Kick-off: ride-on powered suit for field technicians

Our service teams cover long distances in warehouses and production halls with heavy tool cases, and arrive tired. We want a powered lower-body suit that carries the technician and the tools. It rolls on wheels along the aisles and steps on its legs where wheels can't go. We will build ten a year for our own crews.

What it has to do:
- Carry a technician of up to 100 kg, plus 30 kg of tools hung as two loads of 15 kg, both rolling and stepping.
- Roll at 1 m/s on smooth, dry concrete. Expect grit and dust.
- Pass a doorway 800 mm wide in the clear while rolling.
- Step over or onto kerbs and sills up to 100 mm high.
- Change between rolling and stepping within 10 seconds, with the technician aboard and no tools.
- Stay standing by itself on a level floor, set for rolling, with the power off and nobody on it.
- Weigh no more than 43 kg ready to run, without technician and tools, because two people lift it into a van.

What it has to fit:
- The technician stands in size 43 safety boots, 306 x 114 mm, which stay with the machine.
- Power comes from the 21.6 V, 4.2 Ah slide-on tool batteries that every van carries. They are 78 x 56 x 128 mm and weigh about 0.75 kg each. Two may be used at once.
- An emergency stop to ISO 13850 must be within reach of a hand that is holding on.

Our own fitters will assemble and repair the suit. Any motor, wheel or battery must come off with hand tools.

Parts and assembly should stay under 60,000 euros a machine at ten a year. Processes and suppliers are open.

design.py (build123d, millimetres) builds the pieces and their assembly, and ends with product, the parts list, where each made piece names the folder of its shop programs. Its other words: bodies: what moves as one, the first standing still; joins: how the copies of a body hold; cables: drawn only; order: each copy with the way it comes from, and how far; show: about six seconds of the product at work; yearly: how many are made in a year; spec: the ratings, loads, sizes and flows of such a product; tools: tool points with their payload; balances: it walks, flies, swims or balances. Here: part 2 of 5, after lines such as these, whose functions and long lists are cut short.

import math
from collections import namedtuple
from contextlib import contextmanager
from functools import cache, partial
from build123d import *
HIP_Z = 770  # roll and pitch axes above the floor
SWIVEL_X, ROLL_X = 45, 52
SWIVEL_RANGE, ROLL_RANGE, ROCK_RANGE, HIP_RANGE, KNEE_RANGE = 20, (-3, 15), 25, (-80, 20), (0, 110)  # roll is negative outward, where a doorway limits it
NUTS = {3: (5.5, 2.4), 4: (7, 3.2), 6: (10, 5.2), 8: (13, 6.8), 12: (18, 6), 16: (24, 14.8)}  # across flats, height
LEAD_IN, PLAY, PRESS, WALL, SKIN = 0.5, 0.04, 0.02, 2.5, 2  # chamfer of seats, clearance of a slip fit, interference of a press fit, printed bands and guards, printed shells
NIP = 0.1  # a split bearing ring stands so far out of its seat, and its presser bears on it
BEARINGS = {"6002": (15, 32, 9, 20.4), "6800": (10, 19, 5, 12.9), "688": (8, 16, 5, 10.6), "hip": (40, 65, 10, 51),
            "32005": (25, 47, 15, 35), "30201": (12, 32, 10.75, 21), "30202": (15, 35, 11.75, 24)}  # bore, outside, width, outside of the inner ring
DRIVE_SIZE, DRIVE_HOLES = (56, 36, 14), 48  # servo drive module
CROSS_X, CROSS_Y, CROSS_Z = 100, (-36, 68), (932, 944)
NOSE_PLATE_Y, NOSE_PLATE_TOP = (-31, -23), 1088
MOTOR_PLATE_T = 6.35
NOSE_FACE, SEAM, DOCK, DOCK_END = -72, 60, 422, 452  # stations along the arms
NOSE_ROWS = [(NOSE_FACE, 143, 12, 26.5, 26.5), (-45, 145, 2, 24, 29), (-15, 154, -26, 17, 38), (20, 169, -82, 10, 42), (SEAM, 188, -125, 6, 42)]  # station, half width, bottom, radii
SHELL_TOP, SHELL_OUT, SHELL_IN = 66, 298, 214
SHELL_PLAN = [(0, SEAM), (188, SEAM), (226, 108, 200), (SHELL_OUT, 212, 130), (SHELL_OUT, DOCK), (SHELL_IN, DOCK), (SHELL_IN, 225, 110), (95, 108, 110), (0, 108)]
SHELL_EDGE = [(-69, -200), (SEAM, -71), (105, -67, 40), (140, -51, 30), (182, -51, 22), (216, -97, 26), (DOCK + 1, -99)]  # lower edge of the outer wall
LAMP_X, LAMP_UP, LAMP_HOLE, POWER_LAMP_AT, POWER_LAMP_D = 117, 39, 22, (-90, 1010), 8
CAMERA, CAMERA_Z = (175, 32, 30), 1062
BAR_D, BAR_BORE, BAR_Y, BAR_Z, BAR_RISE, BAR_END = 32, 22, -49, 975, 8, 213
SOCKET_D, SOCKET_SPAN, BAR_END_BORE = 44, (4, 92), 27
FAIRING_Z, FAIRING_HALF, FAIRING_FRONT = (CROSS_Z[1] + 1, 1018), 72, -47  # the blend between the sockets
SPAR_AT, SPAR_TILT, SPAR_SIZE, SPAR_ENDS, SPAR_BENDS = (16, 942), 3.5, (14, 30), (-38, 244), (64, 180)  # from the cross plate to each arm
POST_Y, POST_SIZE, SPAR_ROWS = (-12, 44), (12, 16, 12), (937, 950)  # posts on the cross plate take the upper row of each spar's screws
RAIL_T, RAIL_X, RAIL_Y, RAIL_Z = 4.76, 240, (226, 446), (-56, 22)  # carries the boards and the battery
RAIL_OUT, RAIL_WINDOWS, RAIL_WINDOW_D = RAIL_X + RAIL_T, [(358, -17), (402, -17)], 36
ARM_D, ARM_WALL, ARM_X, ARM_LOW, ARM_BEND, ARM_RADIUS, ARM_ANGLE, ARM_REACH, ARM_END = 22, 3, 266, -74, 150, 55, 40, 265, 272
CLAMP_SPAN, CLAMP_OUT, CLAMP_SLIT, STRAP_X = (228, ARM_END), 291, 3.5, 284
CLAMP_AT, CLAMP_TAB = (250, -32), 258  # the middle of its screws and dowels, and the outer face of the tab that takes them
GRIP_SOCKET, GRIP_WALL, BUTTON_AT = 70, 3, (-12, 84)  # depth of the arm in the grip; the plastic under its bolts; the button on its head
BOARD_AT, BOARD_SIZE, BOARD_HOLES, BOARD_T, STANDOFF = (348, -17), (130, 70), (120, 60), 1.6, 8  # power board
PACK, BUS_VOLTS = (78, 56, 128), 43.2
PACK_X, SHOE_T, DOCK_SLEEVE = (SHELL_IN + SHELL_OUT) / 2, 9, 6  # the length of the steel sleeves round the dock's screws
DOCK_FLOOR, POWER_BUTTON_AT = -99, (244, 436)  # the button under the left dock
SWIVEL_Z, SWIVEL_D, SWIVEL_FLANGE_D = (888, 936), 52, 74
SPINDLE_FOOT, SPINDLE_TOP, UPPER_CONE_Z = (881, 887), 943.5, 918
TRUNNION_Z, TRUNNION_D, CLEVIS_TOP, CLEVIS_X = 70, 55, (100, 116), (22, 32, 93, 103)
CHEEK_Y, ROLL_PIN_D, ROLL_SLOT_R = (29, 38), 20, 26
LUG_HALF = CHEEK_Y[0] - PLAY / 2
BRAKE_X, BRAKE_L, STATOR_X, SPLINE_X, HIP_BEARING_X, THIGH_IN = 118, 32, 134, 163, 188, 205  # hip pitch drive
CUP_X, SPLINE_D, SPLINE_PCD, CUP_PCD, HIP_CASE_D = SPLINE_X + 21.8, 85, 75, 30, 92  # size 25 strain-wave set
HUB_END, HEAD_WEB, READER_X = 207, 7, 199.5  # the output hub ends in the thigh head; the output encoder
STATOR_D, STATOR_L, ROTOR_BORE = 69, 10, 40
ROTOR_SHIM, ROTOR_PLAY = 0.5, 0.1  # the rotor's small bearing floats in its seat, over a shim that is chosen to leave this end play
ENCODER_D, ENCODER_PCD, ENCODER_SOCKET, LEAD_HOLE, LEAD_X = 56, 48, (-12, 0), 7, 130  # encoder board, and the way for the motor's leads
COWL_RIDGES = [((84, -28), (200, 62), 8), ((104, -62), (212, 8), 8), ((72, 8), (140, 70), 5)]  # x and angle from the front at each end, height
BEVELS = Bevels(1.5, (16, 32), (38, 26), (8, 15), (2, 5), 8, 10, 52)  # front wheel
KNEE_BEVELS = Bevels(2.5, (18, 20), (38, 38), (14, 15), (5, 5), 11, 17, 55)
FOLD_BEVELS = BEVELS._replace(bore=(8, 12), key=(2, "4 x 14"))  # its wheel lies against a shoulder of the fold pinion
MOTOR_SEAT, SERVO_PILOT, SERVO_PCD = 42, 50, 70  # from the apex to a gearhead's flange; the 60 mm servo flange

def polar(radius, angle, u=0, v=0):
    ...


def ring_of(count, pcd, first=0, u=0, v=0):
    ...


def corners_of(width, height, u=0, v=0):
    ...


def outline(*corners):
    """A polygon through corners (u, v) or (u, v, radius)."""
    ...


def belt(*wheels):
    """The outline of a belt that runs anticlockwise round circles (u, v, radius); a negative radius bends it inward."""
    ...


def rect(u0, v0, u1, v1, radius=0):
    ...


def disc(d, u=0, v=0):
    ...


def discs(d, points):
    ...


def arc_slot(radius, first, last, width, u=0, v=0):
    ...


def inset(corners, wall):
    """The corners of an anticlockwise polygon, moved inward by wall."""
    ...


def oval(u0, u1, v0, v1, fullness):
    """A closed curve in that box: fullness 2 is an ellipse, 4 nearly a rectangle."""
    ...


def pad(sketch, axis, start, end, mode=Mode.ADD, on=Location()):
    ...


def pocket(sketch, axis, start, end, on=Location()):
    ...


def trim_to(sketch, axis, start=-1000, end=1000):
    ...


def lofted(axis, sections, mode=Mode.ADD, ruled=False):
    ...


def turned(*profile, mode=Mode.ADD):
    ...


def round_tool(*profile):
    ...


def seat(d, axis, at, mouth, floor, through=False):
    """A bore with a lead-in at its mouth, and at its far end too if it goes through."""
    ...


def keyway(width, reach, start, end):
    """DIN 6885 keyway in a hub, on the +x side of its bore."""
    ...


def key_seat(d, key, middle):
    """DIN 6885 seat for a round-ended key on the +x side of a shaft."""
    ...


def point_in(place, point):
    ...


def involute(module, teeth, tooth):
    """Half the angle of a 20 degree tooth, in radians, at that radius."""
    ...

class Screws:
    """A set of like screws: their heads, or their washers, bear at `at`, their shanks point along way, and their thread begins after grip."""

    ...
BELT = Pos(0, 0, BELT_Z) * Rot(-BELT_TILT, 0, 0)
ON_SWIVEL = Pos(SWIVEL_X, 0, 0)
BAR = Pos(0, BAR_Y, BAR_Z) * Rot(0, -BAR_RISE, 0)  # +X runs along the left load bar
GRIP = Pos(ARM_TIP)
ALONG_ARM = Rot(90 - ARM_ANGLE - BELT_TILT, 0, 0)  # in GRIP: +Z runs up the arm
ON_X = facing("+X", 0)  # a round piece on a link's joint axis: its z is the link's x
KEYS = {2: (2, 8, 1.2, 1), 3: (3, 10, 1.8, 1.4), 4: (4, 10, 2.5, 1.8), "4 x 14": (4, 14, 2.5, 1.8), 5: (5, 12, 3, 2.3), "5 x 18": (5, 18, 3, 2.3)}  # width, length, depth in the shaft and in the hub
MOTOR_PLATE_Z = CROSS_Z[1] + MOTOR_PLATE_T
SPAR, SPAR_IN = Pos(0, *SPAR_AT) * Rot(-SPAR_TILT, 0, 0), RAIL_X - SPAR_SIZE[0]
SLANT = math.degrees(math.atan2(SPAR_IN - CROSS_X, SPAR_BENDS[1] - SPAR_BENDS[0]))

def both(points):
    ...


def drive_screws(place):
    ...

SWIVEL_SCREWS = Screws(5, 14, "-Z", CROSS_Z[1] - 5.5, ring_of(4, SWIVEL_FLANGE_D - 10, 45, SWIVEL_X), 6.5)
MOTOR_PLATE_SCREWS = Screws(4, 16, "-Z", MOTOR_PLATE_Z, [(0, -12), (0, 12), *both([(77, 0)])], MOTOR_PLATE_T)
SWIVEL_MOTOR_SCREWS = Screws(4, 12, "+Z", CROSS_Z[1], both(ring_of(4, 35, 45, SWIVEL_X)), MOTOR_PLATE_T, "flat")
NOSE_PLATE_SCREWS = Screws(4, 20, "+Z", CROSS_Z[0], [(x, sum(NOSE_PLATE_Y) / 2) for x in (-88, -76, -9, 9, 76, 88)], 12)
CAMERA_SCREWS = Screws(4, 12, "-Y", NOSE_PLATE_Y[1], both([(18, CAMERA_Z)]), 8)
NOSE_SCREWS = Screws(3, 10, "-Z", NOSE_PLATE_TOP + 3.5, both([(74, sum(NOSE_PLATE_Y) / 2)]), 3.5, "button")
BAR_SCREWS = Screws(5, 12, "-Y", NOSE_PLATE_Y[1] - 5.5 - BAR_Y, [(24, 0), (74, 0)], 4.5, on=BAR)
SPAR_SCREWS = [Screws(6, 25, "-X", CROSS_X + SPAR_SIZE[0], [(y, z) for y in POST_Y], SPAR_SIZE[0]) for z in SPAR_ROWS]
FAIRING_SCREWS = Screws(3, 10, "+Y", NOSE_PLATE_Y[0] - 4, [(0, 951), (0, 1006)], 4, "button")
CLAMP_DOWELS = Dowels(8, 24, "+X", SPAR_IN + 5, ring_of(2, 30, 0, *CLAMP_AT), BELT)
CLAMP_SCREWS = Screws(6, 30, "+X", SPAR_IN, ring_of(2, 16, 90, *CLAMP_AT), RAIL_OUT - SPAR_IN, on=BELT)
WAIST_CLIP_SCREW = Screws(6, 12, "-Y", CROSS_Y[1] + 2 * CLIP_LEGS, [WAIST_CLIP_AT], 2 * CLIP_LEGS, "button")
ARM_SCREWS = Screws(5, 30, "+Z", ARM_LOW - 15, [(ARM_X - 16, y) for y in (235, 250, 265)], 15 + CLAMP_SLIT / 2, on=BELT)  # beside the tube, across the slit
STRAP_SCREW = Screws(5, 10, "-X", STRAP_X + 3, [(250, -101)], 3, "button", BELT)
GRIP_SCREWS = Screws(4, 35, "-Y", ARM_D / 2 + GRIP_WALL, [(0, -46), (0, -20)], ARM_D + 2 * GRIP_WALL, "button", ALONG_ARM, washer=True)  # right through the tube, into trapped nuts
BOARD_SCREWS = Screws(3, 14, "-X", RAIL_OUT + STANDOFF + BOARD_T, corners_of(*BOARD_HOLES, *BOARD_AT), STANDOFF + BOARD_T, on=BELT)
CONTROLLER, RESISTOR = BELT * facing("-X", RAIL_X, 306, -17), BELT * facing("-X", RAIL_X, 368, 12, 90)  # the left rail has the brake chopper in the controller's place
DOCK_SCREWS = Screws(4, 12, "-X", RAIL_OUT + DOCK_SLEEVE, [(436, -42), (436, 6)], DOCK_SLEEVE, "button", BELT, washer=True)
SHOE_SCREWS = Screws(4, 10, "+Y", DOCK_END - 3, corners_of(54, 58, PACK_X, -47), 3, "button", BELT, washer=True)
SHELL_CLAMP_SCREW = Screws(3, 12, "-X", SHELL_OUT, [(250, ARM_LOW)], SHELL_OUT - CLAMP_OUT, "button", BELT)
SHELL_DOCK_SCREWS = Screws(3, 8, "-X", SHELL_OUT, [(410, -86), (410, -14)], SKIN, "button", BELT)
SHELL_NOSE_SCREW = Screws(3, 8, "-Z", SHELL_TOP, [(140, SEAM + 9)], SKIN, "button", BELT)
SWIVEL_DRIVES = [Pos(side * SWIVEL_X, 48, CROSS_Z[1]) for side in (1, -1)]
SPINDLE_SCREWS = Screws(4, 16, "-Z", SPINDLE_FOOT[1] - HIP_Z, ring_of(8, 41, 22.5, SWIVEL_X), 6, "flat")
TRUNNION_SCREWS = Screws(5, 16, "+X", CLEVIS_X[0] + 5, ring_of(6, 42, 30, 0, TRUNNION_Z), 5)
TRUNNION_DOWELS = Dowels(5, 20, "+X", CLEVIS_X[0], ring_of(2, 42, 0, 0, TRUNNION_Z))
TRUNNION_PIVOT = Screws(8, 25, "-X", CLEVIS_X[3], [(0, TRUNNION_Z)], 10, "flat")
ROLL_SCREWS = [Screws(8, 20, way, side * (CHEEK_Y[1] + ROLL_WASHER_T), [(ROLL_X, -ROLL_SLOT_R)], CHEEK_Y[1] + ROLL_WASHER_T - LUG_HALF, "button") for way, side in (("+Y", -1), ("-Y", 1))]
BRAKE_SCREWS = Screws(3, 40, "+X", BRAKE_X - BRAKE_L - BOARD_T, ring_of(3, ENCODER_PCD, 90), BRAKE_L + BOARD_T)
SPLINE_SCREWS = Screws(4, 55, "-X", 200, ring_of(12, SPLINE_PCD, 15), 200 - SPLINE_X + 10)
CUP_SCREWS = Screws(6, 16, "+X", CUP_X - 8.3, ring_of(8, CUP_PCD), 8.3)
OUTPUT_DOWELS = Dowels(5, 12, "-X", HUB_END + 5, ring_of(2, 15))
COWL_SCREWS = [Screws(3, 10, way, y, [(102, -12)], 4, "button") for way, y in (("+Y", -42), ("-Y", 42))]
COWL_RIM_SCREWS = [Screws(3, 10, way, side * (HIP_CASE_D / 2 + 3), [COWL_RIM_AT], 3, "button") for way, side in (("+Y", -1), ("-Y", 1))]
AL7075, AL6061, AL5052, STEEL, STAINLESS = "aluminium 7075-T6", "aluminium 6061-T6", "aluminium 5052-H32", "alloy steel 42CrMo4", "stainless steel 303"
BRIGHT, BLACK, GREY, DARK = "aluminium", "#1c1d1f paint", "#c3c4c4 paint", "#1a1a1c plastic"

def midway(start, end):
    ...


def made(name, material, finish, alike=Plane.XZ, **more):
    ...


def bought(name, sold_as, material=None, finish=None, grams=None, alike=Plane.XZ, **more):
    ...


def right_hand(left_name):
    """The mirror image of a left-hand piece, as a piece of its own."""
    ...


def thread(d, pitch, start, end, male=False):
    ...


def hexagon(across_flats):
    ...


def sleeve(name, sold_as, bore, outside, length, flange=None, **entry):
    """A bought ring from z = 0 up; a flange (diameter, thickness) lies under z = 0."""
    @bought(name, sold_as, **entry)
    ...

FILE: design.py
def bevel_gear(pair, kind):
    """The pinion (0) or wheel (1) of a straight bevel pair, whose apex is the origin, with a tooth on +x."""
    module, teeth, mate, back, bore, key = pair.module, pair.teeth[kind], pair.teeth[1 - kind], pair.back[kind], pair.bore[kind], pair.key[kind]
    cone, reach = math.atan2(teeth, mate), module * math.hypot(teeth, mate) / 2
    along, out, inner = Vector(math.sin(cone), 0, -math.cos(cone)), Vector(math.cos(cone), 0, math.sin(cone)), 1 - pair.face / reach
    virtual = teeth / math.cos(cone)

    def flank(height, side):
        radius = module * (virtual / 2 + height)
        half = involute(module, virtual, radius) - 0.05 / radius
        return along * reach + out * (radius * math.cos(half) - module * virtual / 2) + Vector(0, side * radius * math.sin(half), 0)

    heel = [flank(height, -1) for height in (-1.6, -0.5, 0.25, 0.95)] + [flank(height, 1) for height in (0.95, 0.25, -0.5, -1.6)]
    tooth = Solid.make_loft([Wire.make_polygon([p * scale for p in heel]) for scale in (0.995, inner + 0.005)], True)
    root, rim = (along * reach - out * (module * depth) for depth in (1.3, 2.2))
    hub = min(2 * rim.X - 1, 2 * bore)
    with BuildPart() as part:
        turned((bore, -back), (hub, -back), (hub, rim.Z - 1), (2 * rim.X, rim.Z - 1), (2 * rim.X, rim.Z), (2 * root.X, root.Z), (2 * root.X * inner, root.Z * inner), (bore, root.Z * inner))
        add([tooth.rotate(Axis.Z, 360 * k / teeth) for k in range(teeth)])
        pocket(disc(25), "Z", -pair.front, 0)
        keyway(KEYS[key][0], bore / 2 + KEYS[key][3], -back, 0)
    return part.part


def stock_bevel(name, pair, kind, grams):
    sold_as = f"straight bevel gear, module {pair.module}, {pair.teeth[kind]} teeth, bore {pair.bore[kind]}, case-hardened"
    bought(name, sold_as, "case-hardened steel", "blackened steel", grams)(partial(bevel_gear, pair, kind))


stock_bevel("Bevel pinion", BEVELS, 0, 32)
stock_bevel("Bevel wheel", BEVELS, 1, 85)
stock_bevel("Fold bevel wheel", FOLD_BEVELS, 1, 78)
stock_bevel("Knee bevel pinion", KNEE_BEVELS, 0, 98)
stock_bevel("Knee bevel wheel", KNEE_BEVELS, 1, 136)


def keyed_shaft(d, start, end, key, key_span, collar=None):
    """A bought unit's output shaft, with its key in place; collar: diameter and end of the shoulder that a gear is pushed against."""
    width, _, sunk, _ = KEYS[key]
    root = [(collar[0], start), collar, (d, collar[1])] if collar else [(d, start)]
    with BuildPart() as part:
        turned((0, start), *root, (d, end, 0.5), (0, end))
        pad(rect(0, -width / 2, d / 2 + width - sunk, width / 2), "Z", *key_span)
    return part.part


def pinion_shaft(pair, collar):
    """The shoulder sets the pinion's depth in the mesh, and takes its thrust."""
    return keyed_shaft(pair.bore[0], -MOTOR_SEAT - 9.9, -20, pair.key[0], (0.5 - pair.back[0], -21), (collar, -pair.back[0]))


@bought("Servo drive", "servo drive module 60 V 20 A, CAN", "FR4 on an aluminium plate", "#1f5a36 plastic", 32)
def make_servo_drive():
    length, width, height = DRIVE_SIZE
    with BuildPart() as part:
        pad(rect(-length / 2, -width / 2, length / 2, width / 2, 2), "Z", 0, 3)
        pad(rect(-19, -width / 2 + 1, 19, width / 2 - 1, 1), "Z", 3, 8)
        pad([rect(-17, side * 10, 3, side * 16) for side in (-1, 1)] + discs(8, [(12, -9), (12, 0), (12, 9)]), "Z", 8, height)  # keyed sockets and capacitors
        pocket(discs(3.4, [(-DRIVE_HOLES / 2, 0), (DRIVE_HOLES / 2, 0)]), "Z", 0, 3)
    return part.part


# ---------------------------------------------------------------- waist
def mirrored_screws(screws):
    twin = Screws(screws.d, screws.length, "+Z", 0, [], screws.grip, screws.head)
    twin.places = [other_side(place, Plane.YZ) for place in screws.places]
    return twin


def other_side(place, alike):
    """Where a copy lies on the right side, if it lies at place on the left."""
    def image(point):
        point = Vector(point)
        found = point_in(place, point - alike.z_dir * (2 * (point - alike.origin).dot(alike.z_dir)))
        return Vector(-found.X, found.Y, found.Z)

    origin = image((0, 0, 0))
    return Plane(origin, x_dir=image((1, 0, 0)) - origin, z_dir=image((0, 0, 1)) - origin).location


@made("Cross plate", AL7075, BLACK, Plane.YZ)
def make_cross_plate():
    low, high = CROSS_Z
    with BuildPart() as part:
        pad(rect(-CROSS_X, CROSS_Y[0], CROSS_X, CROSS_Y[1], 5), "Z", low, high)
        deep, wide, tall = POST_SIZE
        pad([rect(side * (CROSS_X - deep), y - wide / 2, side * CROSS_X, y + wide / 2) for side in (1, -1) for y in POST_Y], "Z", high, high + tall)
        for x in (-SWIVEL_X, SWIVEL_X):
            seat(SWIVEL_D, "Z", (x, 0), low, SWIVEL_Z[1])
            pocket(disc(48, x, 0), "Z", low, high)  # room for the lock nut's socket
        pocket([rect(side * 30, 37, side * 60, 60, 5) for side in (1, -1)] + [rect(-12, 26, 12, 60, 5)], "Z", low, high)
        for screws in (SWIVEL_SCREWS, mirrored_screws(SWIVEL_SCREWS)):
            screws.clear(5.5)
        NOSE_PLATE_SCREWS.clear()
        MOTOR_PLATE_SCREWS.tap(high - low)
        for screws, through in zip(SPAR_SCREWS, (0, deep)):
            screws.tap(through)
            mirrored_screws(screws).tap(through)
        for screws in (WAIST_CLIP_SCREW, mirrored_screws(WAIST_CLIP_SCREW)):
            screws.tap(CROSS_Y[1] - 60)
        for place in SWIVEL_DRIVES:
            drive_screws(place).tap()
    return part.part


@made("Motor plate", AL6061, BLACK, Plane.YZ)
def make_motor_plate():
    with BuildPart() as part:
        pad(rect(-84, -22.5, 84, 22.5, 6), "Z", CROSS_Z[1], MOTOR_PLATE_Z)
        pocket(discs(24.2, both([(SWIVEL_X, 0)])), "Z", CROSS_Z[1], MOTOR_PLATE_Z)
        MOTOR_PLATE_SCREWS.clear()
        SWIVEL_MOTOR_SCREWS.clear()
    return part.part


@made("Nose plate", AL6061, BLACK, Plane.YZ)
def make_nose_plate():
    low = CROSS_Z[1]
    half = [(92, low), (98, low + 16, 8), (98, 1012, 8), (88, 1030, 8), (88, NOSE_PLATE_TOP, 4)]
    with BuildPart() as part:
        pad(outline(*half, *[(-c[0], *c[1:]) for c in half[::-1]]), "Y", *NOSE_PLATE_Y)
        pocket([rect(side * 32, 1050, side * 74, 1072, 5) for side in (1, -1)], "Y", *NOSE_PLATE_Y)  # ways for the camera's and the lamps' leads
        pocket(disc(POWER_LAMP_D, *POWER_LAMP_AT), "Y", *NOSE_PLATE_Y)
        pocket([rect(side * 4, 1000, side * 80, 1043, 5) for side in (1, -1)], "Y", NOSE_PLATE_Y[1], NOSE_PLATE_Y[0] + 2)
        pocket([rect(side * 32, low - 6, side * 65, 995, 5) for side in (1, -1)], "Y", NOSE_PLATE_Y[1], NOSE_PLATE_Y[0] + 2)
        FAIRING_SCREWS.tap(NOSE_PLATE_Y[1] - NOSE_PLATE_Y[0])
        NOSE_PLATE_SCREWS.tap()
        NOSE_SCREWS.tap()
        CAMERA_SCREWS.clear()
        for screws in (BAR_SCREWS, mirrored_screws(BAR_SCREWS)):
            screws.clear(5.5)
    return part.part


ON_BAR = BAR * Plane((0, 0, 0), x_dir=(0, 1, 0), z_dir=(1, 0, 0)).location


@made("Bar socket", AL6061, BLACK)
def make_bar_socket():
    start, end = SOCKET_SPAN
    with BuildPart() as part:
        turned((BAR_D + 0.1, start), (SOCKET_D, start, 1), (SOCKET_D, end - 14), (BAR_D + 6, end), (BAR_D + 0.1, end, LEAD_IN))
        pocket(rect(NOSE_PLATE_Y[0] - BAR_Y, -SOCKET_D, SOCKET_D, SOCKET_D), "Z", start, end)
        BAR_SCREWS.clear(piece=ON_BAR, past=4)
    return part.part


@made("Bar fairing", "PA12", BLACK, Plane.YZ)
def make_bar_fairing():
    def diamond(half, low, top):
        return outline((0, low, 20), (half, BAR_Z - 5, 3), (half, BAR_Z + 25, 3), (0, top, 20), (-half, BAR_Z + 25, 3), (-half, BAR_Z - 5, 3))

    low, top = FAIRING_Z
    with BuildPart() as part:
        lofted("Y", [(NOSE_PLATE_Y[0], diamond(FAIRING_HALF, low - 1, top)), (FAIRING_FRONT, diamond(30, low + 6, top - 14))], ruled=True)
        socket = round_tool((0, SOCKET_SPAN[0] - 0.5), (SOCKET_D + 0.6, SOCKET_SPAN[0] - 0.5), (SOCKET_D + 0.6, 100), (0, 100))
        add([ON_BAR * socket, other_side(ON_BAR, Plane.XZ) * socket], mode=Mode.SUBTRACT)
        FAIRING_SCREWS.clear(14)
    return part.part


@made("Load bar", AL6061, BLACK)
def make_load_bar():
    with BuildPart() as part:
        turned((BAR_BORE, SOCKET_SPAN[0]), (BAR_D, SOCKET_SPAN[0]), (BAR_D, BAR_END - 4), (BAR_END_BORE, BAR_END - 4), (BAR_END_BORE, 116), (BAR_BORE, 112))
        BAR_SCREWS.tap(12, ON_BAR)
    return part.part


@bought("Bar plug", "ribbed tube plug 32 x 2.5, polyethylene", "HDPE", DARK, 5)
def make_bar_plug():  # its ribs are drawn pressed flat
    with BuildPart() as part:
        turned((0, 0), (21, 0), (21, -12), (BAR_END_BORE + 0.09, -12, 0.8), (BAR_END_BORE + 0.09, 0), (BAR_D, 0), (BAR_D, 4, 1.2), (0, 4))
    return part.part


SPAR_SHIFT = SPAR_SIZE[0] * math.tan(math.radians(SLANT / 2))  # of the outer bends against the inner ones
HIP_DRIVE = SPAR * Pos((CROSS_X + RAIL_X) / 2, (sum(SPAR_BENDS) - SPAR_SHIFT) / 2, SPAR_SIZE[1] / 2) * Rot(0, 0, 90 - SLANT)


@made("Left waist spar", AL7075, BLACK, None)
def make_left_waist_spar():
    (width, height), (front, back), (first, second) = SPAR_SIZE, SPAR_ENDS, SPAR_BENDS
    with BuildPart() as part:
        pad(outline((CROSS_X, front), (CROSS_X + width, front, 3), (CROSS_X + width, first - SPAR_SHIFT, 10), (RAIL_X, second - SPAR_SHIFT, 10 + width), (RAIL_X, back), (SPAR_IN, back, 3),
                    (SPAR_IN, second, 10), (CROSS_X, first, 10 + width)), "Z", -height / 2, height / 2)
        for screws in (*SPAR_SCREWS, CLAMP_SCREWS):
            screws.clear(piece=SPAR)
        CLAMP_DOWELS.ream(SPAR_IN, RAIL_X, piece=SPAR)
        drive_screws(HIP_DRIVE).tap(piece=SPAR)
    return part.part


make_right_waist_spar = right_hand("Left waist spar")


@made("Board rail", AL7075, BLACK, midway(RAIL_X, RAIL_OUT))
def make_board_rail():
    with BuildPart() as part:
        pad(rect(RAIL_Y[0], RAIL_Z[0], RAIL_Y[1], RAIL_Z[1], 5), "X", RAIL_X, RAIL_OUT)
        pocket([*discs(RAIL_WINDOW_D, RAIL_WINDOWS), rect(314, -46, 334, 10, 6), rect(276, -36, 298, 2, 6), outline((220, -14), (244, -14, 10), (280, 30), (220, 30))], "X", RAIL_X, RAIL_OUT)
        CLAMP_SCREWS.clear(piece=BELT)
        CLAMP_DOWELS.ream(RAIL_OUT, RAIL_X, piece=BELT)
        for screws in (BOARD_SCREWS, DOCK_SCREWS, drive_screws(CONTROLLER), drive_screws(RESISTOR)):
            screws.tap(RAIL_T, BELT)
    return part.part


@made("Arm clamp", AL7075, BLACK, Plane.XZ.offset(-sum(CLAMP_SPAN) / 2))
def make_arm_clamp():
    with BuildPart() as part:
        low = ARM_LOW - 15
        pad(outline((RAIL_OUT, low, 2), (STRAP_X - 8, low, 5), (STRAP_X - 8, -109, 2), (STRAP_X, -109, 2), (STRAP_X, -83, 5), (CLAMP_OUT, -81, 2), (CLAMP_OUT, -66, 4), (273, -58, 4),
                    (CLAMP_TAB, -58, 5), (CLAMP_TAB, CLAMP_AT[1] + 15, 2), (RAIL_OUT, CLAMP_AT[1] + 15, 2)), "Y", *CLAMP_SPAN)
        ARM_SCREWS.clear(piece=BELT)
        for screws in (ARM_SCREWS, SHELL_CLAMP_SCREW):
            screws.tap(piece=BELT)
        CLAMP_SCREWS.tap(CLAMP_TAB - RAIL_OUT, BELT)
        CLAMP_DOWELS.ream(RAIL_OUT, CLAMP_TAB, piece=BELT)
        STRAP_SCREW.tap(8, BELT)
        seat(ARM_D + 0.05, "Y", (ARM_X, ARM_LOW), *CLAMP_SPAN, through=True)
        pocket(rect(RAIL_OUT, ARM_LOW - CLAMP_SLIT / 2, ARM_X, ARM_LOW + CLAMP_SLIT / 2), "Y", *CLAMP_SPAN)
    return part.part


@made("Control arm", "alloy steel 25CrMo4", "zinc steel", Plane.YZ.offset(ARM_X))
def make_control_arm():
    """The tube is bent first, and then quenched and tempered to 700 MPa yield."""
    tip = polar(ARM_REACH, 180 - ARM_ANGLE, ARM_BEND, ARM_LOW)
    with BuildPart() as part:
        with BuildLine(Plane.YZ.offset(ARM_X)) as path:
            FilletPolyline((ARM_END, ARM_LOW), (ARM_BEND, ARM_LOW), tip, radius=ARM_RADIUS)
        with BuildSketch(Plane((ARM_X, ARM_END, ARM_LOW), z_dir=(0, -1, 0))):
            Circle(ARM_D / 2)
            Circle(ARM_D / 2 - ARM_WALL, mode=Mode.SUBTRACT)
        sweep(path=path.line)
        GRIP_SCREWS.clear(piece=GRIP.inverse() * BELT, close=True)
    return part.part


BUTTON_THREAD = thread(16, 1, 0, -12, True)
BUTTON_SOCKET = {"male": False, "d": 16, "pitch": 1, "from": [0, *BUTTON_AT], "to": [0, BUTTON_AT[0], BUTTON_AT[1] - 14]}


@bought("Grip", "joystick grip with trigger and thumb stick, for 22 mm tube", "PA6-GF30", DARK, 210, Plane.YZ, threads=[BUTTON_SOCKET])
def make_grip():
    handle = [(-GRIP_SOCKET, 16, -18, 18), (-50, 16.5, -21, 21), (-20, 17.5, -23, 24), (10, 16.5, -21, 25), (40, 16, -19, 27), (66, 17, -22, 36)]  # along the arm, half width, front, back
    head = [(-96, 18, 38, 78), (-88, 22, 31, 83), (-62, 23, 33, 84), (-30, 22, 40, 84), (2, 20, 44, 84), (16, 15, 42, 66)]  # y, half width, bottom, top
    with BuildPart() as part:
        add(ALONG_ARM * Solid.make_loft([Pos(0, 0, z) * oval(-x, x, front, back, 2.4).outer_wire() for z, x, front, back in handle]))
        trim_to(rect(-100, -100, 100, 70), "X")
        lofted("Y", [(y, rect(-x, low, x, top, 7)) for y, x, low, top in head], ruled=True)
        pad(outline((-60, 40), (-66, 20, 12), (-78, 8, 1.5), (-72, 6, 2), (-59, 18, 14), (-52, 40)), "X", -6, 6)  # trigger
        pad(outline((-80, 36), (-88, 20, 1.5), (-83, 19, 1.5), (-72, 36)), "X", -7, 7)  # its guard
        pad(disc(12, 0, -50), "Z", 82, 87)  # thumb stick
        pocket(disc(ARM_D + 0.1), "Z", -GRIP_SOCKET - 1, 0, ALONG_ARM)
        pocket(disc(14), "Z", -1, 28, ALONG_ARM)
        pocket(disc(10, 0, BUTTON_AT[0]), "Z", 16, BUTTON_AT[1])  # way for the leads
        pocket(disc(16, 0, BUTTON_AT[0]), "Z", BUTTON_AT[1] + 1, BUTTON_AT[1] - 34)
        GRIP_SCREWS.clear(14)
        for place in GRIP_SCREWS.places:
            pocket(hexagon(NUTS[4][0] + 0.2), "Z", -GRIP_SCREWS.grip, -GRIP_SCREWS.grip - 14, place)
    return part.part


@bought("Stop button", "emergency stop button 16 mm, 30 mm head, twist release, 2 NC, 3 A", "PC", "#d8281e plastic", 22, threads=[BUTTON_THREAD])
def make_stop_button():
    with BuildPart() as part:
        turned((0, -30), (14, -30), (14, -12), (16, -12), (16, 0), (21, 0), (21, 5), (28, 10), (30, 19, 1.5), (0, 20))
    return part.part


@bought("Mode button", "panel push button 16 mm, momentary, 1 NO, 3 A", "PC", "#5a2420 plastic", 12, threads=[BUTTON_THREAD])
def make_mode_button():
    with BuildPart() as part:
        turned((0, -30), (14, -30), (14, -12), (16, -12), (16, 0), (20, 0), (20, 4, 0.6), (16, 4), (16, 9, 1.5), (0, 9.5))
    return part.part


CAMERA_NAME = "stereo camera 175 x 30 x 32, 120 mm base, USB 3, 5 V 2 W"
CAMERA_Y = (NOSE_PLATE_Y[0] - CAMERA[1], NOSE_PLATE_Y[0])


def camera_face(margin):
    return rect(margin - CAMERA[0] / 2, CAMERA_Z - CAMERA[2] / 2 + margin, CAMERA[0] / 2 - margin, CAMERA_Z + CAMERA[2] / 2 - margin, 11 - margin)


@bought("Camera", CAMERA_NAME, "aluminium", "#8d8f90 paint", 135, Plane.YZ, threads=CAMERA_SCREWS.threads())
def make_camera():
    with BuildPart() as part:
        pad(camera_face(0), "Y", *CAMERA_Y)
        pocket(camera_face(2), "Y", CAMERA_Y[0], CAMERA_Y[0] + 3)
        pad(disc(13, 0, CAMERA_Y[0] + 9), "Z", CAMERA_Z - CAMERA[2] / 2 - 5, CAMERA_Z - CAMERA[2] / 2)  # the boss of its tripod thread
        CAMERA_SCREWS.socket()
    return part.part


@bought("Camera window", CAMERA_NAME, "glass", "#0c0d0c plastic", 24, Plane.YZ)
def make_camera_window():
    front = CAMERA_Y[0] + 0.5
    with BuildPart() as part:
        pad(camera_face(2), "Y", front, CAMERA_Y[0] + 3)
        for lens in both([(60, CAMERA_Z)]):
            seat(15, "Y", lens, front, front + 1.5)
            pad(disc(8, *lens), "Y", front + 0.5, front + 1.5)
    return part.part


LAMP = "panel indicator lamp 22 mm, LED, 12 V DC, blue"


@bought("Lamp bezel", LAMP, "brass", "chrome", 24, threads=[thread(LAMP_HOLE, 1, 0, -16, True)])
def make_lamp_bezel():
    with BuildPart() as part:
        turned((0, -24), (16, -24), (16, -16), (LAMP_HOLE, -16), (LAMP_HOLE, 0), (29, 0), (29, 2.5, 1), (23, 2.5), (23, 0.5), (0, 0.5))
    return part.part


@bought("Lamp lens", LAMP, "PC", "#2f7dff plastic", 2)
def make_lamp_lens():
    with BuildPart() as part:
        turned((0, 0.5), (23, 0.5), (23, 2.8), (18, 4.2), (10, 5), (0, 5.3))
    return part.part


@bought("Lamp nut", "panel nut M22 x 1, brass", "brass", "nickel", 5, threads=[thread(LAMP_HOLE, 1, 0, 3)])
def make_lamp_nut():
    with BuildPart() as part:
        pad(hexagon(25), "Z", 0, 3)
        pocket(disc(LAMP_HOLE), "Z", 0, 3)
    return part.part


@bought("Power lamp", "panel indicator lamp M8, LED, 12 V DC, green", "PC", "#35e04a plastic", 3, threads=[thread(POWER_LAMP_D, 1.25, 0, -7.5, True)])
def make_power_lamp():
    with BuildPart() as part:
        turned((0, -7.5), (POWER_LAMP_D, -7.5, 0.5), (POWER_LAMP_D, 0), (9.5, 0), (9.5, 2), (6, 4), (0, 4.5))
    return part.part


def nose_section(half, bottom, top_radius, low_radius, wall=0):
    return outline(*inset([(-half, bottom, low_radius), (half, bottom, low_radius), (half, SHELL_TOP, top_radius), (-half, SHELL_TOP, top_radius)], wall))

@made("Nose shell", "PA12", GREY, Plane.YZ)
def make_nose_shell():
    room = [(NOSE_FACE + 3, nose_section(*NOSE_ROWS[0][1:], SKIN))] + [(at, nose_section(*row, SKIN + 0.2)) for at, *row in NOSE_ROWS[1:-1]] + [(SEAM + 1, nose_section(*NOSE_ROWS[-1][1:], SKIN))]
    with BuildPart() as part:
        lofted("Y", [(at, nose_section(*row)) for at, *row in NOSE_ROWS])
        lofted("Y", room, Mode.SUBTRACT)
        pocket(outline((-80, -150), (SEAM + 5, -150), (SEAM + 5, -71), (34, -71, 25), (-12, -24, 20), (-80, -24)), "X", -200, 200)  # open underneath
        pocket(rect(-110, -52, 110, SEAM + 5, 10), "Z", -150, 10)
        pocket(rect(-92, -20, 92, 44, 13), "Y", NOSE_FACE - 1, -40)  # the camera's opening
        pocket(discs(LAMP_HOLE + 0.3, both([(LAMP_X, LAMP_UP)])), "Y", NOSE_FACE, NOSE_FACE + 4)
        pad([rect(side * 130, SEAM - 10, side * 150, SEAM + 17, 3) for side in (1, -1)], "Z", SHELL_TOP - 10, SHELL_TOP - SKIN)  # tongues under the side shells
        pad([rect(side * 130, SEAM - 10, side * 150, SEAM - 1) for side in (1, -1)], "Z", SHELL_TOP - 4, SHELL_TOP - 1)
        pad(discs(11, both([(74, sum(NOSE_PLATE_Y) / 2)])), "Z", NOSE_PLATE_TOP, NOSE_PLATE_TOP + 5, on=BELT.inverse())
        NOSE_SCREWS.clear(8, BELT)
        for screws in (SHELL_NOSE_SCREW, mirrored_screws(SHELL_NOSE_SCREW)):
            screws.nest(BELT)
    return part.part


@made("Left side shell", "PA12", GREY, None)
def make_left_side_shell():
    room = inset([(-5, SEAM - 5), (184.5, SEAM - 5), *SHELL_PLAN[2:4], (SHELL_OUT, DOCK + 5), (SHELL_IN, DOCK + 5), *SHELL_PLAN[6:8], (-5, 108)], SKIN)
    with BuildPart() as part:
        pad(outline((0.2, SEAM + 0.4), (188, SEAM + 0.4), *SHELL_PLAN[2:-1], (0.2, 108)), "Z", -100, SHELL_TOP)
        trim_to(outline((0, -110), (DOCK, -110), (DOCK, 40), (388, 58, 40), (130, SHELL_TOP), (0, SHELL_TOP)), "X")
        with BuildPart(mode=Mode.SUBTRACT):
            pad(outline(*room), "Z", -110, SHELL_TOP)
            trim_to(outline((0, -110), (DOCK + 5, -110), (DOCK + 5, 35.1), (387.4, 56, 38), (130, SHELL_TOP - SKIN), (0, SHELL_TOP - SKIN)), "X")
        pocket(outline(*SHELL_EDGE, (DOCK + 1, -200)), "X", 0, SHELL_OUT + 1)
        pocket(outline((-1, 100), (100, 100), (SHELL_IN + 12, 215), (SHELL_IN + 12, DOCK + 1), (-1, DOCK + 1)), "Z", -110, -30)  # the inner wall is short
        pad(disc(10, 250, ARM_LOW), "X", CLAMP_OUT, SHELL_OUT - 1)
        for screws in (SHELL_CLAMP_SCREW, SHELL_DOCK_SCREWS, SHELL_NOSE_SCREW):
            screws.clear(piece=BELT)
    return part.part


make_right_side_shell = right_hand("Left side shell")


def battery_dock():
    start, low = DOCK + 0.4, DOCK_FLOOR
    with BuildPart() as part:
        lofted("Y", [(start, rect(SHELL_IN, low, SHELL_OUT, 39, 4)), (DOCK_END, rect(SHELL_IN + 2, low, SHELL_OUT - 2, 24, 8))], ruled=True)
        lofted("Y", [(start, rect(SHELL_IN + 3, low + 3, SHELL_OUT - 3, 35.5, 2)), (DOCK_END - 3, rect(SHELL_IN + 5, low + 3, SHELL_OUT - 5, 22.3, 4))], Mode.SUBTRACT, True)
        pad([rect(start + 6, z - 7, DOCK_END - 2, z + 7, 2) for z in (-42, 6)], "X", RAIL_OUT, SHELL_OUT - 2.5)
        pad([rect(DOCK - 20, z - 7, DOCK + 12, z + 7, 3) for z in (-86, -14)], "X", SHELL_OUT - 10, SHELL_OUT - SKIN)  # tongues behind the side shell
        pad([rect(start, z - 7, DOCK + 12, z + 7) for z in (-86, -14)], "X", SHELL_OUT - 4, SHELL_OUT - 2)
        pocket(rect(256, -70, 274, -52, 4), "Y", DOCK_END - 4, DOCK_END)  # the shoe's leads
        DOCK_SCREWS.clear(50, BELT)
        for place in DOCK_SCREWS.places:
            pocket(disc(6 - 3 * PRESS), "Z", 0, -DOCK_SCREWS.grip, BELT.inverse() * place)
        SHOE_SCREWS.clear(piece=BELT)
        SHELL_DOCK_SCREWS.nest(BELT)
    return part.part


@made("Left battery dock", "PA12", GREY, None)
def make_left_battery_dock():
    with BuildPart() as part:
        add(battery_dock())
        pocket(disc(16.3, *POWER_BUTTON_AT), "Z", DOCK_FLOOR, DOCK_FLOOR + 3)
    return part.part


@made("Right battery dock", "PA12", GREY, None)
def make_right_battery_dock():
    return mirror(battery_dock(), Plane.YZ)


POWER_BUTTON = "panel push button 16 mm, latching, flush, 48 V 5 A"


@bought("Power button", POWER_BUTTON, "stainless steel 304", "stainless steel", 16, threads=[thread(16, 1, 0, -15, True)])
def make_power_button():
    with BuildPart() as part:
        turned((0, -33), (10, -33), (10, -26), (14, -26), (14, -15), (16, -15), (16, 0), (18, 0), (18, 2, 0.6), (12, 2), (12, 2.3), (0, 2.3))
    return part.part


@bought("Power button nut", "panel nut M16 x 1, brass", "brass", "nickel", 2.4, threads=[thread(16, 1, 0, 3)])
def make_power_button_nut():
    with BuildPart() as part:
        pad(hexagon(18), "Z", 0, 3)
        pocket(disc(16), "Z", 0, 3)
    return part.part


BATTERY = "lithium-ion tool battery 21.6 V 4.2 Ah with protection, thermistor and slide shoe"


@bought("Battery shoe", BATTERY, "PA6-GF30", "#6d6f72 plastic", 45, Plane.YZ.offset(PACK_X), threads=SHOE_SCREWS.threads(BELT))
def make_battery_shoe():
    with BuildPart() as part:
        pad(rect(PACK_X - 35, -94, PACK_X + 35, 20, 5), "Y", DOCK_END, DOCK_END + SHOE_T)
        SHOE_SCREWS.socket(BELT)
    return part.part


@bought("Battery pack", BATTERY, "ABS and cells", "#232427 plastic", 720, Plane.YZ.offset(PACK_X))
def make_battery_pack():
    width, depth, height = PACK
    front, low = DOCK_END + SHOE_T, -98
    with BuildPart() as part:
        pad(outline((front, low, 3), (front + depth, low + 3, 12), (front + depth, low + height - 3, 14), (front, low + height, 3)), "X", PACK_X - width / 2, PACK_X + width / 2)
        fillet(part.edges().filter_by(Axis.X, reverse=True).filter_by(lambda e: abs(abs(e.center().X - PACK_X) - width / 2) < 0.01), 2.5)
        for side in (-1, 1):
            pocket(rect(front + 26, low + 16, front + 42, low + height - 18, 6), "X", PACK_X + side * width / 2, PACK_X + side * (width / 2 - 0.8))
        pad(rect(PACK_X - 16, front + 6, PACK_X + 16, front + 24, 4), "Z", low + height - 4, low + height + 2)  # latch
    return part.part


STRAP = "cam buckle strap, nylon webbing 38 x 1.5, with a steel eyelet"
ON_STRAP = BELT * Pos(STRAP_X + 1.5, 250, -101) * Rot(-30, 0, 0)  # the strap hangs along -Z


@bought("Hip strap", STRAP, "fabric", "#55602f fabric", 45, Plane.YZ)
def make_hip_strap():  # the eyelet is drawn as a plain hole
    with BuildPart() as part:
        pad(outline((-1.5, 16), (-1.5, -85), (-7.5, -135, 5), (0, -155, 7), (7.5, -135, 5), (1.5, -85), (1.5, 16)), "Y", -19, 19)
        pocket(outline((0, -86), (-5.9, -135, 3.5), (0, -150.6, 5.5), (5.9, -135, 3.5)), "Y", -19, 19)  # the loop for the rider's harness
        trim_to(outline((-19, -190), (19, -190), (19, -8), (8, 9), (-8, 9), (-19, -8)), "X")
        STRAP_SCREW.clear(piece=ON_STRAP)
    return part.part


@bought("Strap buckle", STRAP, "zinc", "#b9b391 paint", 40, Plane.YZ)
def make_strap_buckle():
    with BuildPart() as part:
        pad(rect(-23, -82, 23, -48, 3), "X", -6.5, 6.5)
        pocket(rect(-1.5, -19, 1.5, 19), "Z", -82, -48)
        pocket(rect(-19, -62, 19, -52, 1), "X", -6.5, 6.5)
    return part.part


ON_BOARD = BELT * Plane((RAIL_OUT + STANDOFF, *BOARD_AT), x_dir=(0, 1, 0), z_dir=(1, 0, 0)).location


def bare_board(size, holes):
    with BuildPart() as part:
        pad(rect(-size[0] / 2, -size[1] / 2, size[0] / 2, size[1] / 2), "Z", 0, BOARD_T)
        pocket(discs(3.2, holes), "Z", 0, BOARD_T)
    return part.part


@made("Power board", "FR4", "green")
def make_power_board():
    return bare_board(BOARD_SIZE, corners_of(*BOARD_HOLES))


@bought("Vision computer", "embedded vision computer 130 x 70 x 26 with heat sink, 12 V 15 W", "FR4 and aluminium", "#2a2c2e paint", 190)
def make_vision_computer():
    with BuildPart() as part:
        add(bare_board(BOARD_SIZE, corners_of(*BOARD_HOLES)))
        pad(rect(-44, -26, 44, 26, 2), "Z", BOARD_T, 10)
        pad([rect(-40, y - 1, 40, y + 1) for y in range(-24, 25, 8)], "Z", 10, 26)
    return part.part


@bought("Brake chopper", "brake chopper for a 48 V bus, switches on at 54 V, 15 A", "FR4 on an aluminium plate", "#1f5a36 plastic", 30)
def make_brake_chopper():
    with BuildPart() as part:
        pad(rect(-28, -16, 28, 16, 2), "Z", 0, 3)
        pad(rect(-19, -14, 19, 14, 1), "Z", 3, 14)
        pocket(discs(3.4, [(-DRIVE_HOLES / 2, 0), (DRIVE_HOLES / 2, 0)]), "Z", 0, 3)
    return part.part


@bought("Brake resistor", "thick-film braking resistor 6.8 ohm, 150 W on a heat sink, with thermal switch", "ceramic on a metal base", DARK, 35)
def make_brake_resistor():
    with BuildPart() as part:
        pad(rect(-28, -9.5, 28, 9.5, 2), "Z", 0, 3)
        pad(rect(-19, -9.5, 19, 9.5, 1), "Z", 3, 12)
        pocket(discs(3.4, [(-DRIVE_HOLES / 2, 0), (DRIVE_HOLES / 2, 0)]), "Z", 0, 3)
    return part.part


@bought("Motion controller", "motion controller with inertial unit, two CAN ports, 12 V 3 W", "FR4", "#1f5a36 plastic", 35)
def make_motion_controller():
    with BuildPart() as part:
        pad(rect(-28, -20, 28, 20, 2), "Z", 0, 3)
        pad(rect(-19, -18, 19, 18, 1), "Z", 3, 12)
        pocket(discs(3.4, [(-DRIVE_HOLES / 2, 0), (DRIVE_HOLES / 2, 0)]), "Z", 0, 3)
    return part.part


# ---------------------------------------------------------------- swivel, roll and hip pitch
SWIVEL_MOTOR = "brushless gear motor 48 V 100 W with multi-turn absolute encoder, planetary gearbox 42 mm, 150 to 1, 15 N m rated, 30 N m peak"


@made("Swivel housing", AL7075, BRIGHT)
def make_swivel_housing():
    low, high = SWIVEL_Z
    outside, width = BEARINGS["32005"][1] - PRESS, BEARINGS["32005"][2]
    with BuildPart() as part:
        turned((outside, low, LEAD_IN), (SWIVEL_D, low, 0.8), (SWIVEL_D, CROSS_Z[0] - 9), (SWIVEL_FLANGE_D, CROSS_Z[0] - 9, 0.5), (SWIVEL_FLANGE_D, CROSS_Z[0]), (SWIVEL_D - PLAY, CROSS_Z[0]),
               (SWIVEL_D - PLAY, high - 0.2, LEAD_IN), (outside, high - 0.2, LEAD_IN), (outside, UPPER_CONE_Z), (43, UPPER_CONE_Z), (43, low + width), (outside, low + width))
        SWIVEL_SCREWS.tap(9, ON_SWIVEL)
    return part.part


# Two tapered roller bearings, back to back, take the leg's tilting moment: 5.6 kN each at 214 N m.
SPINDLE_D, SWIVEL_NUT_Z = BEARINGS["32005"][0], UPPER_CONE_Z + BEARINGS["32005"][2]


@made("Swivel spindle", STEEL, "steel", threads=[thread(SPINDLE_D, 1.5, SWIVEL_NUT_Z - 1.5, SPINDLE_TOP, True)])
def make_swivel_spindle():
    foot, top = SPINDLE_FOOT
    with BuildPart() as part:
        turned((12, foot, LEAD_IN), (52 - PLAY, foot, LEAD_IN), (52 - PLAY, top, 0.3), (31, top), (31, SWIVEL_Z[0]), (SPINDLE_D, SWIVEL_Z[0], 0.5), (SPINDLE_D, SPINDLE_TOP, 0.8),
               (12, SPINDLE_TOP, LEAD_IN))
        keyway(4, 6 + KEYS[4][3], foot, SPINDLE_TOP)
        SPINDLE_SCREWS.clear(piece=Pos(SWIVEL_X, 0, -HIP_Z))
    return part.part


@made("Swivel spacer", STEEL, "steel")
def make_swivel_spacer():
    """It lies between the inner rings and is faced to their preload; the nut is tightened against it."""
    length = UPPER_CONE_Z - SWIVEL_Z[0] - BEARINGS["32005"][2]
    with BuildPart() as part:
        turned((SPINDLE_D + 0.1, 0, 0.3), (29, 0), (29, length), (SPINDLE_D + 0.1, length, 0.3))
    return part.part


@bought("Swivel motor", SWIVEL_MOTOR, "steel", "#26282a paint", 640, threads=[t for t in SWIVEL_MOTOR_SCREWS.threads(Pos(SWIVEL_X, 0, MOTOR_PLATE_Z)) if t["from"].X > -20])
def make_swivel_motor():
    with BuildPart() as part:
        turned((12.1, -2), (24, -2), (24, 0), (42, 0, 0.5), (42, 70), (40, 70), (40, 73), (43, 73), (43, 100, 1), (30, 100), (30, 110, 1), (0, 110), (0, 10), (12.1, 10))
        Screws(4, 12, "+Z", -MOTOR_PLATE_T, ring_of(4, 35, 45), MOTOR_PLATE_T).socket()
    return part.part


@bought("Swivel motor shaft", SWIVEL_MOTOR, "steel", "steel", 35)
def make_swivel_motor_shaft():
    return keyed_shaft(12, 9.9, -28, 4, (-26, -8))


@made("Clevis", AL7075, BRIGHT)
def make_clevis():
    inner, drum_in, drum_out, outer = CLEVIS_X
    low, top = CLEVIS_TOP
    with BuildPart() as part:
        pad(outline((16, -29, 6), (74, -29, 8), (outer, -21), (outer, 21), (74, 29, 8), (16, 29, 6)), "Z", low, top)
        pad(belt((0, TRUNNION_Z, 29), (29, low, 0), (-29, low, 0)), "X", inner, drum_in)
        pad(belt((0, TRUNNION_Z, 12), (21, low, 0), (-21, low, 0)), "X", drum_out, outer)
        seat(52, "Z", (SWIVEL_X, 0), top, SPINDLE_FOOT[0] - HIP_Z)
        pocket(disc(26, 0, TRUNNION_Z), "X", inner, drum_in)
        pocket(disc(25, SWIVEL_X, 0), "Z", low, top)
        pocket(outline((75, -21, 5), (98, -15, 5), (98, 15, 5), (75, 21, 5)), "Z", top, low + 5)
        TRUNNION_DOWELS.ream(inner, drum_in)
        SPINDLE_SCREWS.tap()
        TRUNNION_SCREWS.clear(5)
        TRUNNION_PIVOT.clear()
    return part.part


@made("Hip block", AL7075, BRIGHT)
def make_hip_block():
    drum_in, drum_out = CLEVIS_X[1], CLEVIS_X[2] - 0.05
    with BuildPart() as part:
        pad(disc(TRUNNION_D, 0, TRUNNION_Z), "X", drum_in, drum_out)
        pad(rect(ROLL_X - 18, 0, ROLL_X + 18, TRUNNION_Z), "Y", -TRUNNION_D / 2, TRUNNION_D / 2)
        pad(belt((ROLL_X, -ROLL_SLOT_R, 9), (ROLL_X, 0, 18)), "Y", -LUG_HALF, LUG_HALF)
        pocket(rect(ROLL_X - 13, 19, ROLL_X + 13, 40, 5), "Y", -LUG_HALF, LUG_HALF)
        pocket(disc(32, 0, TRUNNION_Z), "X", drum_in, drum_in + 37)
        pocket(disc(TRUNNION_D - 6, 0, TRUNNION_Z) - disc(20, 0, TRUNNION_Z), "X", drum_out, drum_out - 20)
        pocket(rect(-10, -50, 10, -15, 5), "X", ROLL_X - 20, ROLL_X + 20)
        TRUNNION_DOWELS.ream(drum_in, drum_in + 11, False)
        seat(23, "Y", (ROLL_X, 0), -LUG_HALF, LUG_HALF, through=True)
        for screws in (*ROLL_SCREWS, TRUNNION_SCREWS, TRUNNION_PIVOT):
            screws.tap()
    return part.part


# The roll is set to the rider's stance, and clamped: the pin's nut (150 N m) and the two screws in the arc slots (20 N m) squeeze the lug between the cheeks.
ROLL_NUT_Y = CHEEK_Y[1] + 3
ROLL_PIN_END = ROLL_NUT_Y + NUTS[16][1] + 2.2


@made("Roll pin", STEEL, "blackened steel", threads=[thread(16, 1.5, CHEEK_Y[1] + 1, ROLL_PIN_END, True)])
def make_roll_pin():
    inner, outer = CHEEK_Y
    with BuildPart() as part:
        turned((13, -outer - 4), (28, -outer - 4, LEAD_IN), (28, -outer), (ROLL_PIN_D - PLAY, -outer), (ROLL_PIN_D - PLAY, outer - 3, LEAD_IN), (16, outer - 3),
               (16, ROLL_PIN_END, 1), (0, ROLL_PIN_END), (0, inner), (13, inner - 3.9))
        pocket([rect(12, -10, 15, 10).rotate(Axis.Z, angle) for angle in (45, 225)], "Z", -outer - 4, -outer)  # for a 24 mm spanner
    return part.part


ROTOR_SEAT_X = BRAKE_X + 8 - BEARINGS["6800"][2] - ROTOR_PLAY - ROTOR_SHIM


@made("Left outrigger", AL7075, BRIGHT, None)
def make_left_outrigger():
    inner, outer = CHEEK_Y
    flange, face, wall = SPLINE_X - 24, SPLINE_X - 10, BRAKE_X + 8
    side = belt((ROLL_X, -ROLL_SLOT_R + 3, 14), (87, -44, -22), (BRAKE_X + 6, -24, 14), (flange - 7, -45, -7), (flange, -50, 0), (face + 5, -50, 0), (face + 5, 50, 0), (flange, 50, 0),
                (flange - 7, 45, -7), (BRAKE_X + 6, 24, 14), (92, 43, -22), (ROLL_X, 0, 21))
    with BuildPart() as part:
        pad(side, "Y", -50, 50)
        pocket([rect(0, sign * outer, flange, sign * 50) for sign in (1, -1)] + [rect(0, -inner, BRAKE_X, inner)], "Z", -50, 50)
        pocket(disc(150) - disc(HIP_CASE_D), "X", 96, face + 5)
        seat(SPLINE_D, "X", (0, 0), face + 5, face)
        seat(STATOR_D + 0.05, "X", (0, 0), face, STATOR_X)
        pocket(disc(STATOR_D - 2), "X", STATOR_X, wall)
        seat(BEARINGS["6800"][1], "X", (0, 0), wall, ROTOR_SEAT_X)
        pocket(disc(16), "X", BRAKE_X, wall)
        pocket([disc(ROLL_PIN_D, ROLL_X, 0), arc_slot(ROLL_SLOT_R, *[end - 90 for end in ROLL_RANGE], 8.1, ROLL_X)], "Y", -outer, outer)
        pocket(disc(LEAD_HOLE, LEAD_X, 0), "Y", 0, outer)
        pocket(disc(21, 86, 0), "Y", -outer, outer)
        SPLINE_SCREWS.tap()
        BRAKE_SCREWS.tap(wall - BRAKE_X)
        for screws in COWL_SCREWS:
            screws.tap(outer - inner)
        for screws in COWL_RIM_SCREWS:
            screws.tap()
    return part.part


make_right_outrigger = right_hand("Left outrigger")


@made("Gear housing", AL7075, BRIGHT)
def make_gear_housing():
    outside, width = BEARINGS["hip"][1:3]
    end = HIP_BEARING_X + width - NIP
    with BuildPart() as part:
        turned((66, SPLINE_X), (SPLINE_D, SPLINE_X), (SPLINE_D, SPLINE_X - 4.8, LEAD_IN), (HIP_CASE_D, SPLINE_X - 4.8), (HIP_CASE_D, SPLINE_X + 4, 1), (84, SPLINE_X + 4), (84, end, 0.3),
               (outside, end, LEAD_IN), (outside, HIP_BEARING_X), (59, HIP_BEARING_X), (59, HIP_BEARING_X - 2), (66, HIP_BEARING_X - 2))
        pocket(discs(6.5, ring_of(12, SPLINE_PCD)), "Z", SPLINE_X, end)
        SPLINE_SCREWS.clear(piece=ON_X)
    return part.part


@made("Bearing retainer", AL7075, BRIGHT)
def make_bearing_retainer():
    start = HIP_BEARING_X + BEARINGS["hip"][2]
    with BuildPart() as part:
        turned((57, start), (86, start), (86, THIGH_IN - 1, 0.3), (59, THIGH_IN - 1, LEAD_IN), (59, READER_X), (57, READER_X))
        pocket(rect(26, -2.5, 45, 2.5), "Z", THIGH_IN - 1, READER_X + 0.5)  # the way for the reader's lead, at the top
        SPLINE_SCREWS.clear(5, ON_X)
    return part.part


@made("Output hub", AL7075, BRIGHT)
def make_output_hub():
    bore, nose, rotor_seat = BEARINGS["hip"][0], CUP_X - 5, BEARINGS["688"][1] - PRESS / 2
    with BuildPart() as part:
        turned((rotor_seat, nose, 0.3), (20 - PLAY, nose, LEAD_IN), (20 - PLAY, CUP_X), (47, CUP_X), (47, HIP_BEARING_X), (bore, HIP_BEARING_X), (bore, HUB_END, LEAD_IN),
               (5.5, HUB_END), (5.5, CUP_X + 8), (13, CUP_X + 8), (13, CUP_X), (rotor_seat, CUP_X))
        CUP_SCREWS.tap(HUB_END - CUP_X, ON_X)  # the thigh's screws enter the same holes from the other end
        OUTPUT_DOWELS.ream(HUB_END, HUB_END - 8, False, ON_X)
    return part.part


@made("Cup clamp", "stainless steel 304", "stainless steel")
def make_cup_clamp():
    with BuildPart() as part:
        pad(disc(43), "Z", 0, 3.04)
        pocket([disc(17), *discs(6.6, ring_of(8, CUP_PCD))], "Z", 0, 3.04)
    return part.part


ROTOR_KEYS = {2: BRAKE_X - 8, 4: SPLINE_X - 7}  # width, and middle along the shaft
MAGNET_X = BRAKE_X - BRAKE_L + 2.5


@made("Rotor shaft", AL7075, BRIGHT)
def make_rotor_shaft():
    """The pip on its end centres the encoder's ring magnet."""
    wall, wave = BRAKE_X + 8, SPLINE_X - 15.2
    with BuildPart() as part:
        turned((0, MAGNET_X + 0.5), (2 - PLAY, MAGNET_X + 0.5, 0.2), (2 - PLAY, MAGNET_X + 2.5), (8, MAGNET_X + 2.5, 0.3), (8, wall - 6), (10, wall - 6, 0.3), (10, wall), (12.6, wall), (12.6, STATOR_X - 4), (ROTOR_BORE + 3, STATOR_X - 4), (ROTOR_BORE + 3, STATOR_X - 2),
               (ROTOR_BORE - 0.03, STATOR_X - 2), (ROTOR_BORE - 0.03, STATOR_X + STATOR_L, LEAD_IN), (16, STATOR_X + STATOR_L), (16, wave), (11, wave), (11, SPLINE_X + 1, LEAD_IN), (10, SPLINE_X + 1), (10, CUP_X - 5),
               (8, CUP_X - 5), (8, CUP_X, 0.3), (0, CUP_X))
        key_seat(8, KEYS[2], ROTOR_KEYS[2])
        key_seat(11, KEYS[4], ROTOR_KEYS[4])
    return part.part


STRAIN_WAVE = "strain wave gear set, cup type, high-torque series, size 25, ratio 160, 87 N m"


@bought("Circular spline", STRAIN_WAVE, "cast iron", "grey steel", 210)
def make_circular_spline():
    with BuildPart() as part:
        turned((63.6, SPLINE_X - 10), (SPLINE_D, SPLINE_X - 10, 0.8), (SPLINE_D, SPLINE_X, 0.8), (63.6, SPLINE_X))  # its fine teeth are drawn as a smooth face
        SPLINE_SCREWS.clear(piece=ON_X)
    return part.part


@bought("Flexspline", STRAIN_WAVE, "alloy steel", "bright steel", 84)
def make_flexspline():
    boss = CUP_X - 5.26
    with BuildPart() as part:
        turned((60.8, SPLINE_X - 10), (63, SPLINE_X - 10), (63, SPLINE_X), (62.3, SPLINE_X + 0.8), (62.3, CUP_X - 3), (57, CUP_X - 0.4), (40, CUP_X - 0.4), (40, CUP_X), (20, CUP_X), (20, boss),
               (40, boss), (40, CUP_X - 1.2), (56.2, CUP_X - 1.2), (60.8, CUP_X - 3.4))
        CUP_SCREWS.clear(piece=ON_X)
    return part.part


WAVE_SET_X = SPLINE_X - 12.6


@bought("Wave generator", STRAIN_WAVE, "bearing steel", "bright steel", 126, threads=[{"male": False, "d": 4, "pitch": 0.7, "from": [-5.5, 0, WAVE_SET_X], "to": [-12.5, 0, WAVE_SET_X]}])
def make_wave_generator():
    back = SPLINE_X - 9.7
    with BuildPart() as part:
        turned((11, SPLINE_X - 15.2), (25, SPLINE_X - 15.2), (25, back), (48.5, back), (48.5, back + 4), (55.6, back + 4), (55.6, back), (60.3, back), (60.3, SPLINE_X), (11, SPLINE_X))
        keyway(4, 5.5 + KEYS[4][3], SPLINE_X - 16, SPLINE_X)
        pocket(disc(4, 0, WAVE_SET_X), "X", -13, 0)
    return part.part


HIP_MOTOR = "frameless brushless motor, size 70 x 10, 69 mm stator, 48 V, 0.75 N m, with Hall sensors"
sleeve("Hip stator", HIP_MOTOR, 51, STATOR_D, STATOR_L, material="laminated silicon steel", finish="steel", grams=89)
sleeve("Hip rotor", HIP_MOTOR, ROTOR_BORE, 49.8, STATOR_L + 4, material="steel ring with neodymium magnets", finish="nickel", grams=72)
sleeve("Lead grommet", "rubber cable sleeve 5.4 x 7", 5.4, LEAD_HOLE, 4, material="rubber NBR", finish="black rubber", grams=0.2)


@bought("Hip winding", HIP_MOTOR, "copper, potted", "copper", 52)
def make_hip_winding():
    with BuildPart() as part:
        turned((53.6, 0), (STATOR_D - 4, 0), (STATOR_D - 4, 5, 1.5), (53.6, 5, 1.5))
        pocket([rect(26, -0.5, 34, 0.5).rotate(Axis.Z, 20 * k) for k in range(18)], "Z", 1.25, 5)
    return part.part


BRAKE = "spring-applied brake 1 N m, 24 V 9 W, bore 8, 56 x 32, flange"


@bought("Brake body", BRAKE, "mild steel S235", "zinc steel", 330)
def make_brake_body():
    back = BRAKE_X - BRAKE_L
    with BuildPart() as part:
        turned((15, back + 2.5), (38, back + 2.5), (38, back), (56, back, 0.5), (56, BRAKE_X - 11.2), (55, BRAKE_X - 11.2), (55, BRAKE_X - 8.3), (15, BRAKE_X - 8.3))
        turned((15, BRAKE_X - 2.7), (56, BRAKE_X - 2.7), (56, BRAKE_X), (15, BRAKE_X))
        pad(discs(5.5, ring_of(3, ENCODER_PCD)), "Z", BRAKE_X - 9, BRAKE_X - 2)
        pocket(discs(3.2, ring_of(3, ENCODER_PCD)), "Z", back, BRAKE_X)
    return part.part


@bought("Brake disc", BRAKE, "steel hub, aluminium disc with linings", DARK, 25)
def make_brake_disc():
    with BuildPart() as part:
        turned((8, BRAKE_X - 13), (14, BRAKE_X - 13), (14, BRAKE_X - 8), (40.5, BRAKE_X - 8), (40.5, BRAKE_X - 3), (8, BRAKE_X - 3))
        keyway(2, 4 + KEYS[2][3], BRAKE_X - 13, BRAKE_X)
    return part.part


@made("Encoder board", "FR4", "green")
def make_encoder_board():
    with BuildPart() as part:
        pad(disc(ENCODER_D), "Z", 0, BOARD_T)
        pocket(discs(3.2, ring_of(3, ENCODER_PCD)), "Z", 0, BOARD_T)
    return part.part


def cowl_section(x, half, low, high, fullness, side):
    """The wall of the cover's front (-1) or rear (1) half, with the ridges that wind over the front."""
    def point(angle, wall):
        ridge = 0
        for (start, first), (end, last), height in COWL_RIDGES * (side < 0):
            along = min(max((x - start) / (end - start), 0), 1)
            ridge += height * math.sin(math.pi * along) * math.exp(-((angle - first - (last - first) * along) / 11) ** 2)
        out, up = (math.copysign(abs(t) ** (2 / fullness), t) for t in polar(1, angle))
        return Vector(side * (0.1 + (half + ridge - wall) * round(out, 4)), (low + high) / 2 + ((high - low) / 2 + ridge - wall) * up)

    outer, inner = ([point(angle, wall) for angle in (-90, -87, *range(-81, 82, 6), 87, 90)] for wall in (0, SKIN))
    skins = [Edge.make_spline(points, parameters=list(range(len(points)))) for points in (outer, inner)]
    return Face(Wire([skins[0], Edge.make_line(outer[-1], inner[-1]), skins[1], Edge.make_line(inner[0], outer[0])]))
